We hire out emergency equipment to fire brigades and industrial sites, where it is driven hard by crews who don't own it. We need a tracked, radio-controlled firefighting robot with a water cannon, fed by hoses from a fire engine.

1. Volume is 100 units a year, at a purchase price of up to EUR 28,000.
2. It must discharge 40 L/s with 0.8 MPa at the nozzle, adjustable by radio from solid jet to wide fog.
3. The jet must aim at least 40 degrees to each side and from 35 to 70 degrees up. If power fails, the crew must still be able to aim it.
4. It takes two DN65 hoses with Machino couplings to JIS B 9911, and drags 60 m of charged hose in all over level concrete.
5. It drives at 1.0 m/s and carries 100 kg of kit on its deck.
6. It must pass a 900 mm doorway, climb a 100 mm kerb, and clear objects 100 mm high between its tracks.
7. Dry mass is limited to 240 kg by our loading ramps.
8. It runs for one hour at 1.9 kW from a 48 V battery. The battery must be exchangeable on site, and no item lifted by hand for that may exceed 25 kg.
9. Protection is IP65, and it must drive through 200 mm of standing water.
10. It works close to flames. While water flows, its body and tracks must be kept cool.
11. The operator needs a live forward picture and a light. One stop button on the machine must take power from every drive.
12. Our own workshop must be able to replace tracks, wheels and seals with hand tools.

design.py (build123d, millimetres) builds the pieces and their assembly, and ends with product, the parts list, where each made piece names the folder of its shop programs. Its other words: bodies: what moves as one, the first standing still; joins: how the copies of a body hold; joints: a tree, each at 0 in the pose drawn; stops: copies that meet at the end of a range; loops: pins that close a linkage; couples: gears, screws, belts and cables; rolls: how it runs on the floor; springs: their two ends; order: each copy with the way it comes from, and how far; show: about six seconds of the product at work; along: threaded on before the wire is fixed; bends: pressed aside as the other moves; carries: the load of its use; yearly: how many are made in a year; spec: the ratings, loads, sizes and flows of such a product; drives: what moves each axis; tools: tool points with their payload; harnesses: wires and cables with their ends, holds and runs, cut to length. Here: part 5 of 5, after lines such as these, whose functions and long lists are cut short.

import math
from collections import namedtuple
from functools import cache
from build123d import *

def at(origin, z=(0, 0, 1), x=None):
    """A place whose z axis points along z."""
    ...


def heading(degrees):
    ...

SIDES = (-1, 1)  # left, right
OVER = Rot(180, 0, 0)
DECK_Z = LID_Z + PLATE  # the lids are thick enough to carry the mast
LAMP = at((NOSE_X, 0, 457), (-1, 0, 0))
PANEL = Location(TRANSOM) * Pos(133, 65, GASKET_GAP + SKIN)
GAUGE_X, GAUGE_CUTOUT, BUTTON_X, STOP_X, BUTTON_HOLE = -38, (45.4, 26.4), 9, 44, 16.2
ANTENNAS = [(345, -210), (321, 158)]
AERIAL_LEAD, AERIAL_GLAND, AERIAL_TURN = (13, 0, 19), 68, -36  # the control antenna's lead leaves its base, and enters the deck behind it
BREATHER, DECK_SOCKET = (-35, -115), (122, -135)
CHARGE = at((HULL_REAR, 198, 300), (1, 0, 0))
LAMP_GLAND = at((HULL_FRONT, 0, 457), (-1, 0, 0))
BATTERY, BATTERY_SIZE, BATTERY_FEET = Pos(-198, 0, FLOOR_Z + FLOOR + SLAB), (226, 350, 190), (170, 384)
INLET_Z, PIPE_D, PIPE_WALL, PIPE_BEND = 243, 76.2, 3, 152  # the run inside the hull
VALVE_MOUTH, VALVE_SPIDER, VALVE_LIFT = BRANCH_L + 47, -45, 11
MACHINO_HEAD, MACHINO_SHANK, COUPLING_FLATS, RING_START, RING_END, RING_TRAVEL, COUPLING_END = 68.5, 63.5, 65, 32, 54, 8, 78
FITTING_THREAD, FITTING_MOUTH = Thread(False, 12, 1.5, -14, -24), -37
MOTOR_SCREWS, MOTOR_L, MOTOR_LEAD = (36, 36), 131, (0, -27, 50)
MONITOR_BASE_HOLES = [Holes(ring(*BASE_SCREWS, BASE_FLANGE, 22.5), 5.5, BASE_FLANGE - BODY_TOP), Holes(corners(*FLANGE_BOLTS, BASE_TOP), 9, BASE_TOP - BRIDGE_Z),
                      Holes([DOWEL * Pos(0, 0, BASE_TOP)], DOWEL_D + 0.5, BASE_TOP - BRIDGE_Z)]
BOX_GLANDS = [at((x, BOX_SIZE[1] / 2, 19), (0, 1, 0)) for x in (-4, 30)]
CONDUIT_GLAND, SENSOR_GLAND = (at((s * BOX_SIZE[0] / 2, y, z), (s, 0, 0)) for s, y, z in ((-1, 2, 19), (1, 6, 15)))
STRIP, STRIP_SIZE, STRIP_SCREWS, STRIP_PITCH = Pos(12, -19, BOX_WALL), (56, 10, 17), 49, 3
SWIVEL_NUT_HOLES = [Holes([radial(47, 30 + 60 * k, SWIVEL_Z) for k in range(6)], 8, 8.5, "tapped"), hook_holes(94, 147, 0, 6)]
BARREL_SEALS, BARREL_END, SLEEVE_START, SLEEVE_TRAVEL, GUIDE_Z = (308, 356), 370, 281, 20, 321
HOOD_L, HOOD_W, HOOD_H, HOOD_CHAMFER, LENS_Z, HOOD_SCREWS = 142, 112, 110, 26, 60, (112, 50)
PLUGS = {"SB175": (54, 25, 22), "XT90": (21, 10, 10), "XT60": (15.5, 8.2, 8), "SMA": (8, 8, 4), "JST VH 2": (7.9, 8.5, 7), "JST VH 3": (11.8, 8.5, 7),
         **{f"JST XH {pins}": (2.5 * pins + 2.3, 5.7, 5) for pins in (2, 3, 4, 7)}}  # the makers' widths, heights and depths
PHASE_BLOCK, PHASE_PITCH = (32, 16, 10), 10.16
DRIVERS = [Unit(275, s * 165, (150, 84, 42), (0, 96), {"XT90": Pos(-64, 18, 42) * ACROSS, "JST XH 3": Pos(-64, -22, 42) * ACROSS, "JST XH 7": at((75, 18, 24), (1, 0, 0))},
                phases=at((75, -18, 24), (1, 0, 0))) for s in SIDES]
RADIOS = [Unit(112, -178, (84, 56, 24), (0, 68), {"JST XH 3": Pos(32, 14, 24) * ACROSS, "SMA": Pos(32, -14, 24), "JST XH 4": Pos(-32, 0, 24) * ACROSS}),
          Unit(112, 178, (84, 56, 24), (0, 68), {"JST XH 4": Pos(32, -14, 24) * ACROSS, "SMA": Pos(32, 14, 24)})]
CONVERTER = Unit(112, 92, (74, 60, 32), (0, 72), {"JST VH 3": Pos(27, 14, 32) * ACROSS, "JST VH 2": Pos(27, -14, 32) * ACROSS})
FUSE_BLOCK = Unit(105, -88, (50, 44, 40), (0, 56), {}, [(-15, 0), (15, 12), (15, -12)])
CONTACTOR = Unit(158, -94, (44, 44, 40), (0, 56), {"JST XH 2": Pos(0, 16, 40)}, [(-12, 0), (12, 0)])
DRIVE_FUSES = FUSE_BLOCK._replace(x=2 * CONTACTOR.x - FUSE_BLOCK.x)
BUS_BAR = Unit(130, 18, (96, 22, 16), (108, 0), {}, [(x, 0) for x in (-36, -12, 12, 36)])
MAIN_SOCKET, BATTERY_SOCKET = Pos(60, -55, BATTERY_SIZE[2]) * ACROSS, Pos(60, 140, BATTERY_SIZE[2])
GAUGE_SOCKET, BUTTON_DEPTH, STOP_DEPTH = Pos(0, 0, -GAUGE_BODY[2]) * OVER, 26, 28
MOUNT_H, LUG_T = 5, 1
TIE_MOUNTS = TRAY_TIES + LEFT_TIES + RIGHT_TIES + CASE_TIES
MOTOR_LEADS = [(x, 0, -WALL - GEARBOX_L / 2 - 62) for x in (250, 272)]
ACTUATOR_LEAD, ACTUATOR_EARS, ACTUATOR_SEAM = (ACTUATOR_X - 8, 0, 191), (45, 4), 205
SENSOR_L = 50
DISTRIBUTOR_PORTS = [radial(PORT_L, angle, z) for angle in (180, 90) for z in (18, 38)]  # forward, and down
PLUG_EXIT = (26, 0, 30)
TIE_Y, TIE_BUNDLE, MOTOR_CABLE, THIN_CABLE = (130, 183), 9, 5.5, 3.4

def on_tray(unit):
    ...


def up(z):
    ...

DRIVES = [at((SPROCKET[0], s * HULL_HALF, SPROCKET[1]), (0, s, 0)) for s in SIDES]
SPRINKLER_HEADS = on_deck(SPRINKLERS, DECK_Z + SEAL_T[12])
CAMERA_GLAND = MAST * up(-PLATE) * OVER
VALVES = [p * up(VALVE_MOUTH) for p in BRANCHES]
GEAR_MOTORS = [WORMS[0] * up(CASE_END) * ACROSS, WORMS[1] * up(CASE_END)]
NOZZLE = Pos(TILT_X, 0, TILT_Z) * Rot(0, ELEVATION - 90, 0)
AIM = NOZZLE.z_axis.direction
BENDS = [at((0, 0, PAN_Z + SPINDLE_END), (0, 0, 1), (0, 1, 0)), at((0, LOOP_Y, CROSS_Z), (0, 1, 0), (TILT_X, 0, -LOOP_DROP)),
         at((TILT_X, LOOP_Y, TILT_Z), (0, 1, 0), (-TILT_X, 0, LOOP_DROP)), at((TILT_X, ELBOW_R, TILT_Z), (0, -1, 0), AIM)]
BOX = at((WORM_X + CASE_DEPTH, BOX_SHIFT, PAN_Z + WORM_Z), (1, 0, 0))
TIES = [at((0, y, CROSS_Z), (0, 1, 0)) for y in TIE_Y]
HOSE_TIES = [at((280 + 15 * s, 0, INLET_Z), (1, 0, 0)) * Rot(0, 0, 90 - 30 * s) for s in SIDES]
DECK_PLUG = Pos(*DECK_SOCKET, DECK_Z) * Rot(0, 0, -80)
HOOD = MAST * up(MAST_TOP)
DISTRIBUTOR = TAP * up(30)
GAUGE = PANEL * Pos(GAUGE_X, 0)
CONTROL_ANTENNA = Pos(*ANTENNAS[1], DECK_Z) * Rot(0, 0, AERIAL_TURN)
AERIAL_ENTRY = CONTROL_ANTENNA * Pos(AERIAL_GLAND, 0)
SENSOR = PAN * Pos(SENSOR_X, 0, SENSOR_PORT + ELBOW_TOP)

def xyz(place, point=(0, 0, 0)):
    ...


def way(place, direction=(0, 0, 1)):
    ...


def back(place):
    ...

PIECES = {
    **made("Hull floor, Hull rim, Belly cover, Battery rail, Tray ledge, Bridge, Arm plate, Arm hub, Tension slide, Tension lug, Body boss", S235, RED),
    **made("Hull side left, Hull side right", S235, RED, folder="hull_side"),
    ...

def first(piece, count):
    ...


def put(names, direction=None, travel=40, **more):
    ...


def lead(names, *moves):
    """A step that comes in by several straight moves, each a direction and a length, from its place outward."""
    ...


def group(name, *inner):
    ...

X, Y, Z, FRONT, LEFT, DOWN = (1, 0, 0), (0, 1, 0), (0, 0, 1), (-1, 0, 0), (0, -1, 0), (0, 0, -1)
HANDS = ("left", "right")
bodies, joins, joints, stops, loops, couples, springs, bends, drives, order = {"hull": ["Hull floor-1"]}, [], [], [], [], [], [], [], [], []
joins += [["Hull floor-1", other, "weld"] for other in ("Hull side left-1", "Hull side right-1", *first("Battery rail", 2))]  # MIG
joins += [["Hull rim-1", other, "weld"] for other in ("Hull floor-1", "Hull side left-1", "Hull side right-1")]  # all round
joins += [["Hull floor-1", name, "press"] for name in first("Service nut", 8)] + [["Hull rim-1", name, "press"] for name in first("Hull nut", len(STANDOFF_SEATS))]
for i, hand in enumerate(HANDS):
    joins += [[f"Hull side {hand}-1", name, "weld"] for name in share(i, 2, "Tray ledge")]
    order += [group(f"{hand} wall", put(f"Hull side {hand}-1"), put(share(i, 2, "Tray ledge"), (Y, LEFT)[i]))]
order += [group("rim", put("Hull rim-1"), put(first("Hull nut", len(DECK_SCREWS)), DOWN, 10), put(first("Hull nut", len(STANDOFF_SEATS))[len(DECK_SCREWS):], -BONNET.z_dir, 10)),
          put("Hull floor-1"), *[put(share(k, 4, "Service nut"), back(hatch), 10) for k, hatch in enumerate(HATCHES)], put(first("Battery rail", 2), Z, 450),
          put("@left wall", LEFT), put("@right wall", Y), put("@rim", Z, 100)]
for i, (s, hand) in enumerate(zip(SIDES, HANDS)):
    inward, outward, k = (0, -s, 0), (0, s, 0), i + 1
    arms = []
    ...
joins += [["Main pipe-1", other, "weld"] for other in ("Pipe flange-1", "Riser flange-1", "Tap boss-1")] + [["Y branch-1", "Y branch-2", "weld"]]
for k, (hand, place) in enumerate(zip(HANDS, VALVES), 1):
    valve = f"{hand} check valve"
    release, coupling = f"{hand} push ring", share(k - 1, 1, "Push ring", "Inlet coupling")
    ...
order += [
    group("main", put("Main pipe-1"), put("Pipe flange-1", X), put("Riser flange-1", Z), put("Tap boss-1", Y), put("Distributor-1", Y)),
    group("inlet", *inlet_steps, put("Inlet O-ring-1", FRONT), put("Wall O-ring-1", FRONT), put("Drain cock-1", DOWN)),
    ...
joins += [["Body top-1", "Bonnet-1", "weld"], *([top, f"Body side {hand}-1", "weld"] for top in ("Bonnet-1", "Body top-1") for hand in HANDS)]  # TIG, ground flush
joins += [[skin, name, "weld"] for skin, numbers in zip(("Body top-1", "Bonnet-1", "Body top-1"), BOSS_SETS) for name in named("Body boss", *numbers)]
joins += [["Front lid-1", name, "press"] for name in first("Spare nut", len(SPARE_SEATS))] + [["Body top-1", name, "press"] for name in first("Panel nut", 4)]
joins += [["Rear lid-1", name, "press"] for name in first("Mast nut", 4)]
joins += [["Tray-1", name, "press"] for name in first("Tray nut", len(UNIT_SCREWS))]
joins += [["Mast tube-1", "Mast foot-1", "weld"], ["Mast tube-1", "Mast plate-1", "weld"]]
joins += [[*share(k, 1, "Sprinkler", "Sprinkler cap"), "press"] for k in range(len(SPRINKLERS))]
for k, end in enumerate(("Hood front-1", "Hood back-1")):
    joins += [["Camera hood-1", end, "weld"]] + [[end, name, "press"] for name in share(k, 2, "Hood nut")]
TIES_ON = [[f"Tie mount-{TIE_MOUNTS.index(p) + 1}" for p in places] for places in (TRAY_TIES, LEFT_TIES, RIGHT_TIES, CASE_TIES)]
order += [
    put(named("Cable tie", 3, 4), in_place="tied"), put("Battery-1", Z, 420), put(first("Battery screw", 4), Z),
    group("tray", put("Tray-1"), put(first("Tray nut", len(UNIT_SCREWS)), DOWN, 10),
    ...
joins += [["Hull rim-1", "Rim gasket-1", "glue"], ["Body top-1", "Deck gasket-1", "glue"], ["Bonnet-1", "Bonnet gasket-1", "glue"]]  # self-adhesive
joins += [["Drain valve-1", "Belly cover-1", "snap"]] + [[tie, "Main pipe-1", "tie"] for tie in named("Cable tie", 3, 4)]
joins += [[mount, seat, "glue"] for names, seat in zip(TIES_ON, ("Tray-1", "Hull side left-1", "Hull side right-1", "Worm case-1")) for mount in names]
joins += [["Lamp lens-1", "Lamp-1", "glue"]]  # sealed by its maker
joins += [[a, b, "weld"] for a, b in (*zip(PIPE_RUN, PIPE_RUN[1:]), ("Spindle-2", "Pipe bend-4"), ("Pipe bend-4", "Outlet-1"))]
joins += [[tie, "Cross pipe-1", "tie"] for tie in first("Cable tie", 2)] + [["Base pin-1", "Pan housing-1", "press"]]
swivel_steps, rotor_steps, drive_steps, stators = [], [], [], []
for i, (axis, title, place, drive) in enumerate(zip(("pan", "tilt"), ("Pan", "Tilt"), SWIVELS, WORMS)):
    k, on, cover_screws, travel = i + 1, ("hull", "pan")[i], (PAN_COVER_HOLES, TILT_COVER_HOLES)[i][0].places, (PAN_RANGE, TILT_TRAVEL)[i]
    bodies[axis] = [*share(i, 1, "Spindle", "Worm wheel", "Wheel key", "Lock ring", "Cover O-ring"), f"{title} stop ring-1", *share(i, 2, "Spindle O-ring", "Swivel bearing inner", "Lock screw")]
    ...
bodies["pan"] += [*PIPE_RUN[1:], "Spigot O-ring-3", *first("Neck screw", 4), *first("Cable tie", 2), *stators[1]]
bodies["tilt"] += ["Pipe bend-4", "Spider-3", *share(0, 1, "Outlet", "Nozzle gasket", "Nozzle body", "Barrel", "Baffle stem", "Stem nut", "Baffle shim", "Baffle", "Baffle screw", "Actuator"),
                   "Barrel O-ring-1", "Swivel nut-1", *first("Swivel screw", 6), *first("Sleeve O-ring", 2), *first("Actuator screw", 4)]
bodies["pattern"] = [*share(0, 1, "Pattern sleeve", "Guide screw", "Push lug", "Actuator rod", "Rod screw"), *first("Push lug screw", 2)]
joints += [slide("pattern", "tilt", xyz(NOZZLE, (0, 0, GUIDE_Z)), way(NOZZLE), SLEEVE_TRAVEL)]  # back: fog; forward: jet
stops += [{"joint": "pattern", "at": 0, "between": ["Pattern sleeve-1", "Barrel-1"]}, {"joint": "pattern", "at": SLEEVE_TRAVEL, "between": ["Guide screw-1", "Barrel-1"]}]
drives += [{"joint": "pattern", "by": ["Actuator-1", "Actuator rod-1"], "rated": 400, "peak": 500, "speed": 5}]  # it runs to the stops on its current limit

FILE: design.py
order += [
    # Each spindle is welded to its bend and then ground; the other seams follow in a jig that holds the ground seats
    group("pan spindle", put("Spindle-1"), put("Pipe bend-1", Z)), group("tilt spindle", put("Spindle-2"), put("Pipe bend-4", LEFT)),
    group("pan rotor", put("@pan spindle"), put("Cross pipe-1", Y), put("Pipe bend-2", Y), put("Pipe bend-3", way(BENDS[1], X)), put("Neck flange-1", LEFT),
          *rotor_steps[0], put("Spigot O-ring-3", LEFT)),
    group("tilt rotor", put("@tilt spindle"), put("Outlet-1", AIM), *rotor_steps[1]),
    group("stem", put("Baffle stem-1"), put("Spider-3", -AIM), put("Stem nut-1", -AIM)),
    group("barrel", put("Barrel-1"), put("Barrel O-ring-1", -AIM), put("Sleeve O-ring-1", AIM, 80), put("Sleeve O-ring-2", AIM)),
    group("nozzle", put("Nozzle body-1"), put("Nozzle gasket-1", -AIM), put("Swivel nut-1", -AIM),
          *[put(f"Swivel screw-{k}", way(NOZZLE * seat), 15) for k, seat in enumerate(SWIVEL_NUT_HOLES[0].places, 1)],
          put("@stem", AIM, 60), put("@barrel", AIM, 160), put("Pattern sleeve-1", AIM, 100), put("Guide screw-1", way(NOZZLE, FRONT)),
          put("Baffle shim-1", AIM), put("Baffle-1", AIM), put("Baffle screw-1", AIM, 50), put("Push lug-1", way(NOZZLE, X)), put(first("Push lug screw", 2), way(NOZZLE, X), 50),
          put(["Actuator-1", "Actuator rod-1"], way(NOZZLE, X), 60), put(first("Actuator screw", 4), way(NOZZLE, X)), put("Rod screw-1", AIM)),
    group("base", put("Monitor base-1"), put("Spigot O-ring-1", DOWN), put("Base ring-1", Z), put("Spigot O-ring-2", Z)),
    group("monitor", put("Pan housing-1"), put("Base pin-1", DOWN), put("@base", DOWN), put(first("Foot screw", 4), DOWN, 60),
          put(["Sensor elbow-1", "Sensor bracket-1"], FRONT), put(first("Bracket screw", 2), FRONT), put("Pressure sensor-1", Z, 80),
          *swivel_steps[0], put("Tilt housing-1", LEFT, 15), put(first("Neck screw", 4), Y, 130), *swivel_steps[1], *drive_steps[1], put("@nozzle", AIM)),
    # Until its pan drive is on, the monitor swings by hand, and each of its screws is open from above
    put("Base gasket-1", Z), put("@monitor", Z),
    *[lead(f"{piece}-{k}", (Z, 30), (way(seat, X), 250)) for k, seat in enumerate(MONITOR_BASE_HOLES[0].places, 1) for piece in ("Monitor seal", "Monitor screw")], *drive_steps[0],
    put("Junction box-1", X), put(first("Box seal", 2), X, 50), put(first("Box screw", 2), X, 50), put("Terminal strip-1", X), put(first("Strip screw", 2), X),
    put(["Box gland-1", "Twin gland-1"], Z), put("Sensor gland-1", Y, 10), put(TIES_ON[3], DOWN, 10), put("Conduit gland-1", LEFT, 10),
    group("belly cover", put("Belly cover-1"), put("Drain valve-1", DOWN)), put("Service gasket-2", DOWN), put("@belly cover", DOWN), put(first("Belly screw", 4), DOWN), put("Deck plug-1", Z),
    put(first("Cable tie", 2), in_place="tied"), put("Junction gasket-1", X), put("Junction lid-1", X), put(first("Box lid screw", 4), X)]

# ======== Wiring
#
# Rail   Source                                   Feeds
# 48 V   main plug, 80 A fuse, contactor          two track drivers, each behind a 30 A fuse: 20 A, 45 A at peak; each runs its motor's phases, Hall sensors and brake
# 48 V   main plug, 5 A fuse, power button        converter, 3.6 A, and battery gauge
# 24 V   converter, 10 A; a fuse for each branch  lamp 1 A, radios and camera 0.6 A, coils of contactor and relay, regulator
# 24 V   the board's relay; a fuse for each       bridges for pan, tilt and pattern: 2.2, 2.1 and 0.5 A, limited to 3, 2.5 and 0.64 A
# 5 V    regulator on the board, 1 A              controller, CAN; on RS-485 the pressure sensor and the absolute encoders of pan and tilt, which keep count when the knobs are turned
# The stop button breaks the coils of the contactor and the relay: all five drives lose their supply, and the spring brakes close.
# Above 8 bar the controller raises the lowest elevation, so that the recoil's tipping moment stays as it is at 8.
# The main plug goes in last and comes out first. The lids' leads and hoses have loops: a lid slides clear of the monitor and lifts 250 with all of them joined.


def end(on, by, place, **more):
    return {"on": on, "by": by, "at": xyz(place), "out": way(place), "row": way(place, X), **more}


def plug(on, kind, place):
    return end(on, kind, place * up(PLUGS[kind][2]), keyed="label")


def socket(on, unit, kind):
    return plug(on, kind, on_tray(unit) * unit.sockets[kind])


def lug(on, unit, k, angle):
    return {"on": on, "by": "ring M5", "at": xyz(on_tray(unit), (*unit.studs[k], unit.size[2])), "out": [*heading(angle), 0], "row": Z}


def header(reference):
    return {"board": "Control board-1", "ref": reference, "keyed": "label"}


def grip(by, place):
    return {"by": by, "at": xyz(place), "along": way(place)}


def tied(k, d):
    return {"tie": f"Tie mount-{k}", "at": xyz(TIE_MOUNTS[k - 1], (0, 0, MOUNT_H + d / 2)), "along": X}


def on_pipe(k):
    return grip(f"Cable tie-{k}", (TIES + HOSE_TIES)[k - 1] * Pos((PIPE_D + TIE_BUNDLE) / 2, 0))


def straight(*nets):
    """Cores that keep their pin numbers; a net is its name, colour and amps."""
    return [[net, str(pin), str(pin), colour, amps] for pin, (net, colour, amps) in enumerate(nets, 1)]


def link(name, after, a, b, route, kind=None, d=0, cores=(), **holds):
    """A harness of one run: a cable of this kind, or single wires."""
    content = {"cables": [{"kind": kind, "d": d, "from": "a", "to": "b"} | ({"cores": cores} if cores else {})]} if kind else \
        {"wires": [[net, f"a.{i}", f"b.{j}", size, amps] for net, i, j, size, amps in cores]}
    return {"name": name, "after": after, "ends": {"a": a, "b": b}, "holds": holds, "runs": [["a", *route, "b"]], **content}


PIPE_IN, TRAY_DONE, BODY_ON, LIDS_NEXT = "Gland nut-1", TIES_ON[2][-1], "Panel screw-1", "Bonnet gasket-1"
MONITOR_NETS = [("JET_A", "white", 0.5), ("JET_B", "brown", 0.5), ("TILT_A", "green", 2.1), ("TILT_B", "yellow", 2.1), ("PAN_A", "grey", 2.2), ("PAN_B", "pink", 2.2),
                ("SENSORS", "red", 0.08), ("GND", "black", 0.08), ("TILT_D+", "blue", 0.02), ("TILT_D-", "violet", 0.02), ("PAN_D+", "orange", 0.02), ("PAN_D-", "white", 0.02)]
harnesses = [
    {"name": "Battery", "after": TRAY_DONE,
     "ends": {"plug": plug("Battery-1", "SB175", BATTERY * MAIN_SOCKET) | {"after": "Terminal nut-1"}, "plus": lug("Fuse block-1", FUSE_BLOCK, 0, 180), "minus": lug("Bus bar-1", BUS_BAR, 0, 255)},
     "holds": {"fork": {"at": [0, -85, 455], "along": X}},
     "runs": [{"via": ["plug", 200, [-100, -65, 495], "fork"], "cover": "braid"}, ["fork", 82, "plus"], ["fork", 155, [65, -60, 432], "minus"]],
     "wires": [["BAT+", "plug.1", "plus.1", "16 mm2 silicone red", 44], ["GND", "plug.2", "minus.1", "16 mm2 silicone black", 44]]},
    link("Board supply", TRAY_DONE, socket("Converter-1", CONVERTER, "JST VH 2"), header("J1"), [155, [185, 55, 475]], cores=straight(("+24V", "AWG16 red", 6.6), ("GND", "AWG16 black", 6.6))),
    link("Control radio", TRAY_DONE, header("J2"), socket("Control radio-1", RADIOS[1], "JST XH 4"), [225, [215, 40, 462], [165, 135, 465]], "4x0.25 screened cable", 4,
         straight(("RADIO+", "red", 0.15), ("GND", "black", 0.15), ("TX", "white", 0.01), ("RADIO_TX", "green", 0.01))),
    link("Video radio", TRAY_DONE, header("J3"), socket("Video radio-1", RADIOS[0], "JST XH 3"), [205, [225, -65, 460], [165, -135, 462]],
         cores=straight(("VIDEO+", "AWG22 red", 0.5), ("GND", "AWG22 black", 0.5))),
    link("Charging", TRAY_DONE, end("Charge socket-1", "lead", CHARGE * up(-18) * OVER), plug("Battery-1", "XT60", BATTERY * BATTERY_SOCKET),
         [225, [440, 205, 340], [432, 220, 430], "t1", 192, "t2", 192, "t3", 210, [-109, 185, 455]], "2x2.5 cable", 7.5, straight(("CHARGE", "red", 10), ("GND", "black", 10)),
         t1=tied(8, 7.5), t2=tied(9, 7.5), t3=tied(10, 7.5)),
    link("Lamp", BODY_ON, end("Lamp-1", "lead", LAMP * at((-125, 0, -30), FRONT)), header("J6") | {"fitted_in_place": True},
         [235, [-497, -155, 457], [-480, -110, 457], [-482, -35, 457], "gland", 285, [-385, -110, 465], "t1", 172, "t2", 172,
          "t3", 445, [200, -218, 462], [280, -180, 462], [290, -85, 465]],
         "2x0.34 cable", 5, straight(("LAMP+", "red", 1), ("LAMP", "black", 1)), gland=grip("Lamp gland-1", LAMP_GLAND * up(5)), t1=tied(3, 5), t2=tied(4, 5), t3=tied(5, 5)),
    link("Camera", LIDS_NEXT, end("Camera-1", "lead", HOOD * at((40 - HOOD_L / 2, 0, LENS_Z), X)), socket("Video radio-1", RADIOS[0], "JST XH 4") | {"fitted_in_place": True},
         [480, xyz(HOOD), "gland", 420, [235, -140, 505], [300, -110, 520], [335, -170, 530], [270, -215, 520], "t1", 145, [90, -200, 495]], "4x0.14 screened cable", 4,
         straight(("CAMERA+", "red", 0.15), ("GND", "black", 0.15), ("VIDEO", "yellow", 0.01), ("VIDEO_GND", "white", 0.01)), gland=grip("Camera gland-1", CAMERA_GLAND * up(5)), t1=tied(6, 4)),
    link("Deck socket", LIDS_NEXT, header("J7"), end("Deck socket-1", "lead", Pos(*DECK_SOCKET, DECK_Z - 16) * OVER),
         [620, [362, 45, 490], [290, 120, 525], [170, 95, 525], [125, -10, 505], [122, -95, 500]], "12x0.34 screened twisted pair cable", 8.5, straight(*MONITOR_NETS)),
    {"name": "CAN", "after": TRAY_DONE,
     "ends": {"board": header("J4"), **{hand: socket(f"Motor driver-{k + 1}", DRIVERS[k], "JST XH 3") for k, hand in enumerate(HANDS)}},
     "runs": [{"via": ["board", 225, [236, -50, 472], [220, -155, 478], "left"], "cover": "twisted"}, {"via": ["board", 210, [238, 25, 470], [220, 120, 478], "right"], "cover": "twisted"}],
     "wires": [[net, f"board.{3 * k + pin}", f"{hand}.{pin}", f"AWG24 {colour}", 0.05] for k, hand in enumerate(HANDS)
               for pin, (net, colour) in enumerate((("CAN_H", "yellow"), ("CAN_L", "green"), ("GND", "black")), 1)]},
    {"name": "Switch panel", "after": "Panel gasket-1",
     "ends": {"gauge": plug("Battery gauge-1", "JST XH 2", GAUGE * GAUGE_SOCKET), "power": end("Power button-1", "screw", PANEL * Pos(BUTTON_X, 0, -BUTTON_DEPTH) * OVER, pitch=8),
              "stop": end("Stop button-1", "screw", PANEL * Pos(STOP_X, 0, -STOP_DEPTH) * OVER, pitch=8), "converter": socket("Converter-1", CONVERTER, "JST VH 3"),
              "minus": lug("Bus bar-1", BUS_BAR, 1, 50), "fuse": lug("Fuse block-1", FUSE_BLOCK, 1, 70), "board": header("J5"), "coil": socket("Contactor-1", CONTACTOR, "JST XH 2")},
     "holds": {"fan": {"at": [440, 120, 470], "along": [0.7, 0.4, 0.6]}, "t1": tied(1, 6), "t2": tied(2, 6), "fork": {"at": [212, 62, 420], "along": [0.4, 0.9, 0]},
               "tee": {"at": [210, -20, 422], "along": Y}},
     "runs": [["gauge", 65, "fan"], ["power", 65, "fan"], ["stop", 85, "fan"], {"via": ["fan", 130, "t1", 121, "t2", 50, "fork"], "cover": "braid"}, ["fork", 150, [185, 50, 445], [150, 95, 475], "converter"],
              ["fork", 100, [165, 42, 428], "minus"], ["fork", 90, "tee"], ["tee", 120, [185, -45, 425], [140, -42, 440], "fuse"], ["tee", 95, [235, -52, 450], "board"], ["board", 160, [235, -55, 470], [175, -65, 478], "coil"]],
     "wires": [["AUX", "fuse.1", "power.1", "AWG20 red", 3.6], ["SWITCHED", "power.2", "converter.1", "AWG20 orange", 3.6], ["GND", "minus.1", "converter.3", "AWG20 black", 3.6],
               ["SWITCHED", "power.2", "gauge.1", "AWG22 orange", 0.02], ["GND", "converter.2", "gauge.2", "AWG22 black", 0.02],
               ["STOP+", "board.1", "stop.1", "AWG22 yellow", 0.15], ["STOP", "board.2", "stop.2", "AWG22 white", 0.15],
               ["STOP", "board.4", "coil.1", "AWG22 white", 0.15], ["COIL", "board.5", "coil.2", "AWG22 blue", 0.15]]}]

for i, (s, hand, driver) in enumerate(zip(SIDES, HANDS, DRIVERS)):
    box, motor = f"Motor driver-{i + 1}", [end(f"Drive brake-{i + 1}", "lead", DRIVES[i] * Pos(point) * OVER) for point in MOTOR_LEADS]
    harnesses += [
        {"name": f"Driver supply {hand}", "after": TRAY_DONE,
         "ends": {"plus": lug("Drive fuse block-1", DRIVE_FUSES, 2 - i, (0, 90)[i]), "minus": lug("Bus bar-1", BUS_BAR, 3 - i, 50 * s), "driver": socket(box, driver, "XT90")},
         "holds": {"pair": {"at": [211, (-105, 120)[i], 512], "along": Y}},
         "runs": [["plus", (98, 210)[i], "pair"], ["minus", (165, 155)[i], "pair"], {"via": ["pair", (64, 83)[i], "driver"], "cover": "braid"}],
         "wires": [[f"{hand} DRIVE+", "plus.1", "driver.1", "AWG10 silicone red", 20], ["GND", "minus.1", "driver.2", "AWG10 silicone black", 20]]},
        link(f"Phases {hand}", TRAY_DONE, motor[0] | {"pitch": 5.4}, end(box, "ferrule", on_tray(driver) * driver.phases * up(PHASE_BLOCK[2]), pitch=PHASE_PITCH),
             [(275, 240)[i], [402, s * 72, 345], [425, s * 100, 395], [410, driver.y - 18, 425]],
             cores=straight(*((f"{hand} {phase}", f"AWG10 silicone {colour}", 20) for phase, colour in zip("UVW", ("yellow", "green", "blue"))))),
        link(f"Sensors and brake {hand}", TRAY_DONE, motor[1], socket(box, driver, "JST XH 7"), [(275, 305)[i], [428, s * 70, 340], [450, s * 100, 400], [415, driver.y + 18, 436]], "7x0.25 screened cable", 6,
             straight(*((f"{hand} {net}", colour, 0.02) for net, colour in (("Hall+", "red"), ("Hall-", "black"), ("HA", "yellow"), ("HB", "green"), ("HC", "blue"))),
                      (f"{hand} brake+", "brown", 0.6), (f"{hand} brake-", "white", 0.6)))]

harnesses += [
    link("Video aerial", LIDS_NEXT, end("Video antenna-1", "lead", Pos(*ANTENNAS[0], DECK_Z - 12) * OVER), socket("Video radio-1", RADIOS[0], "SMA"),
         [440, [375, -190, 515], [390, -110, 505], [320, -80, 495], [275, -150, 490], [255, -215, 490], "t1", 105, [155, -205, 480]], "coax RG316", 2.5, t1=tied(7, 2.5)),
    link("Control aerial", LIDS_NEXT, end("Control antenna-1", "lead", CONTROL_ANTENNA * at(AERIAL_LEAD, X)), socket("Control radio-1", RADIOS[1], "SMA") | {"fitted_in_place": True},
         [70, "gland", 460, [345, 105, 520], [275, 150, 500], [330, 165, 490], [385, 190, 480], [330, 222, 490], "t1", 105, [155, 205, 480]], "coax RG316", 2.5,
         gland=grip("Aerial gland-1", AERIAL_ENTRY * up(-4)), t1=tied(11, 2.5))]

# The rear hoses are tied to the main pipe under the tray and rise behind it, so that no water runs above the electrics
HOSE_D = 9
HOSE_ROUTES = [[560, [-110, 60, 478], [-230, 20, 470], [-300, -90, 465], [-220, -160, 470]], [500, [-130, 95, 478], [-270, 70, 470], [-320, 130, 465], [-220, 167, 470]],
               *([length, [25, 70, 370], [130, 20 + 30 * s, 325], "t1", 680, [350, 45 * s, 272], [368, 85 * s, 215], [390, 135 * s, 178], [435, 165 * s, 205], [450, 165 * s, 300], [450, 170 * s, 440]]
                 for s, length in zip(SIDES, (385, 400)))]
for k, (head, port, route) in enumerate(zip(SPRINKLER_HEADS, DISTRIBUTOR_PORTS, HOSE_ROUTES), 1):
    ties = {"t1": on_pipe(k)} if "t1" in route else {}
    harnesses += [link(f"Sprinkler hose {k}", PIPE_IN, end("Distributor-1", "fitting", DISTRIBUTOR * port),
                       end(f"Hose fitting-{k}", "fitting", head * up(FITTING_MOUTH) * OVER), route, "stainless braided PTFE hose 9x6 with swaged ends, 150 bar", HOSE_D, **ties)]

# The ways of the terminal strip in the junction box; the sensors' two supply ways are bridged, and so are the two grounds, which take the screens
STRIP_WAYS = ["JET_A", "JET_B", "TILT_A", "TILT_B", "TILT_D-", "TILT_D+", "SENSORS", "GND", "GND", "SENSORS", "PAN_D-", "PAN_D+", "PAN_A", "PAN_B"]


def terminals(start, stop, level):
    return end("Terminal strip-1", "spring", BOX * STRIP * at(((start + stop - len(STRIP_WAYS)) * STRIP_PITCH / 2, STRIP_SIZE[1] / 2, 9 + 4 * level), Y), pitch=STRIP_PITCH)


def motor_cores(start, stop, first_pin=1):
    colours = {net: rest for net, *rest in MONITOR_NETS}
    return [[net, str(first_pin + k), str(k + 1), *colours[net]] for k, net in enumerate(STRIP_WAYS[start:stop])]


PAN_LEAD, TILT_LEAD = (end(f"{title} motor-1", "lead", motor * at(MOTOR_LEAD, LEFT)) for title, motor in zip(("Pan", "Tilt"), GEAR_MOTORS))
harnesses += [
    {"name": "Conduit", "after": "Deck plug-1",
     "ends": {"plug": end("Deck socket-1", "M23 12", DECK_PLUG * at(PLUG_EXIT, X), drawn="Deck plug-1"), "strip": terminals(0, 14, -1)},
     "holds": {"gland": grip("Conduit gland-1", BOX * CONDUIT_GLAND * up(15))},
     "runs": [{"via": ["plug", 585, [138, -255, 583], [112, -328, 562], [45, -338, 560], [-2, -285, 587], [20, -205, 632], [80, -135, 652], "gland"], "cover": "grey conduit 10", "dressed": True},
              ["gland", 100, "strip"]],
     "wires": [[net, f"plug.{pin}", f"strip.{STRIP_WAYS.index(net) + 1}", f"AWG22 flex {colour}", amps] for net, pin, _, colour, amps in straight(*MONITOR_NETS)[:8]],
     "cables": [{"kind": "2x0.14 screened twisted pair", "d": 3, "from": "plug", "to": "strip",
                 "cores": [[net, pin, str(STRIP_WAYS.index(net) + 1), colour, amps] for net, pin, _, colour, amps in straight(*MONITOR_NETS)[k:k + 2]]} for k in (8, 10)]},
    link("Pan motor", "Conduit gland-1", terminals(8, 14, 1), PAN_LEAD, [49, "gland", 205, [128, 66, 724], [145, 105, 680]], "6x0.25 screened twisted pair cable", MOTOR_CABLE, motor_cores(8, 14),
         gland=grip("Box gland-1", BOX * BOX_GLANDS[1] * up(6))),
    link("Pressure sensor", "Conduit gland-1", terminals(8, 12, 0), end("Pressure sensor-1", "lead", SENSOR * up(SENSOR_L)),
         [51, "gland", 145, [96, 118, 640], [96, 90, 620], "t1", 220, [5, 65, 617], [-36, 54, 626], [-56, 42, 660], [-68, 20, 686]], "4x0.14 screened twisted pair cable", THIN_CABLE, motor_cores(8, 12),
         gland=grip("Sensor gland-1", BOX * SENSOR_GLAND * up(6)), t1=tied(12, THIN_CABLE)),
    {"name": "Tilt and pattern", "after": "Conduit gland-1",
     "ends": {"strip": terminals(0, 8, 1), "tilt": TILT_LEAD, "pattern": end("Actuator-1", "lead", NOZZLE * Pos(ACTUATOR_LEAD) * OVER)},
     "holds": {"gland": grip("Twin gland-1", BOX * BOX_GLANDS[0] * up(6)), "t1": on_pipe(1), "t2": on_pipe(2)},
     "runs": [["strip", 50, "gland", 240, [75, 55, 755], "t1", 54, "t2"], ["t2", 255, [25, 225, 815], [-55, 195, 862], "tilt"],
              ["t2", 485, [28, 222, 810], [-25, 130, 825], [-110, 35, 830], "pattern"]],
     "cables": [{"kind": "2x0.25 robot cable", "d": THIN_CABLE, "from": "strip", "to": "pattern", "cores": motor_cores(0, 2)},
                {"kind": "6x0.25 screened twisted pair robot cable", "d": MOTOR_CABLE, "from": "strip", "to": "tilt", "cores": motor_cores(2, 8, 3)}]}]

RECOIL, DECK_LOAD = 1600, 980  # 40 L/s at 0.8 MPa; 100 kg
product = {
    "name": "Tracked firefighting robot",
    "yearly": 100,
    "pieces": PIECES, "bodies": bodies, "joins": joins, "joints": joints, "stops": stops, "loops": loops, "couples": couples, "springs": springs, "bends": bends,
    "drives": drives, "harnesses": harnesses, "order": order,
    # Both sprockets drive, each through its own track, and share the recoil; the rear wheels only roll on the tracks
    "rolls": {"along": FRONT, "wheels": [[f"{hand} rear wheel", f"Rear wheel-{k}"] for k, hand in enumerate(HANDS, 1)], "driven_by": "left rear wheel"},
    "tools": [{"on": "Barrel-1", "at": xyz(NOZZLE, (0, 0, BARREL_END)), "payload_kg": 1.5}],  # the water in the barrel
    "carries": [{"on": ["Barrel-1"], "newtons": RECOIL, "way": back(NOZZLE)}, {"on": ["Front lid-1", "Rear lid-1"], "newtons": DECK_LOAD}],
    "show": [{"move": {"left track": 240, "right track": 240}, "seconds": 1.5}, {"move": {"pan": 40, "tilt": 20, "pattern": SLEEVE_TRAVEL}, "seconds": 1.5},
             {"move": {"pan": -40, "tilt": 39}, "seconds": 2}, {"move": {"pan": 0, "tilt": 0, "pattern": 0}, "seconds": 1.5}],
    "spec": {"grams": 200000,
             "volts": 48, "watts": 1900, "run_hours": 1, "ip": 65,
             "flows": [{"of": "water", "bar": 8, "in": xyz(place, (0, 0, COUPLING_END - 7)), "out": xyz(NOZZLE, (33, 0, 372)), "open": {f"{hand} check valve": VALVE_LIFT},
                        "shut": {f"{hand} check valve": 0}} for hand, place in zip(HANDS, VALVES)]},
}
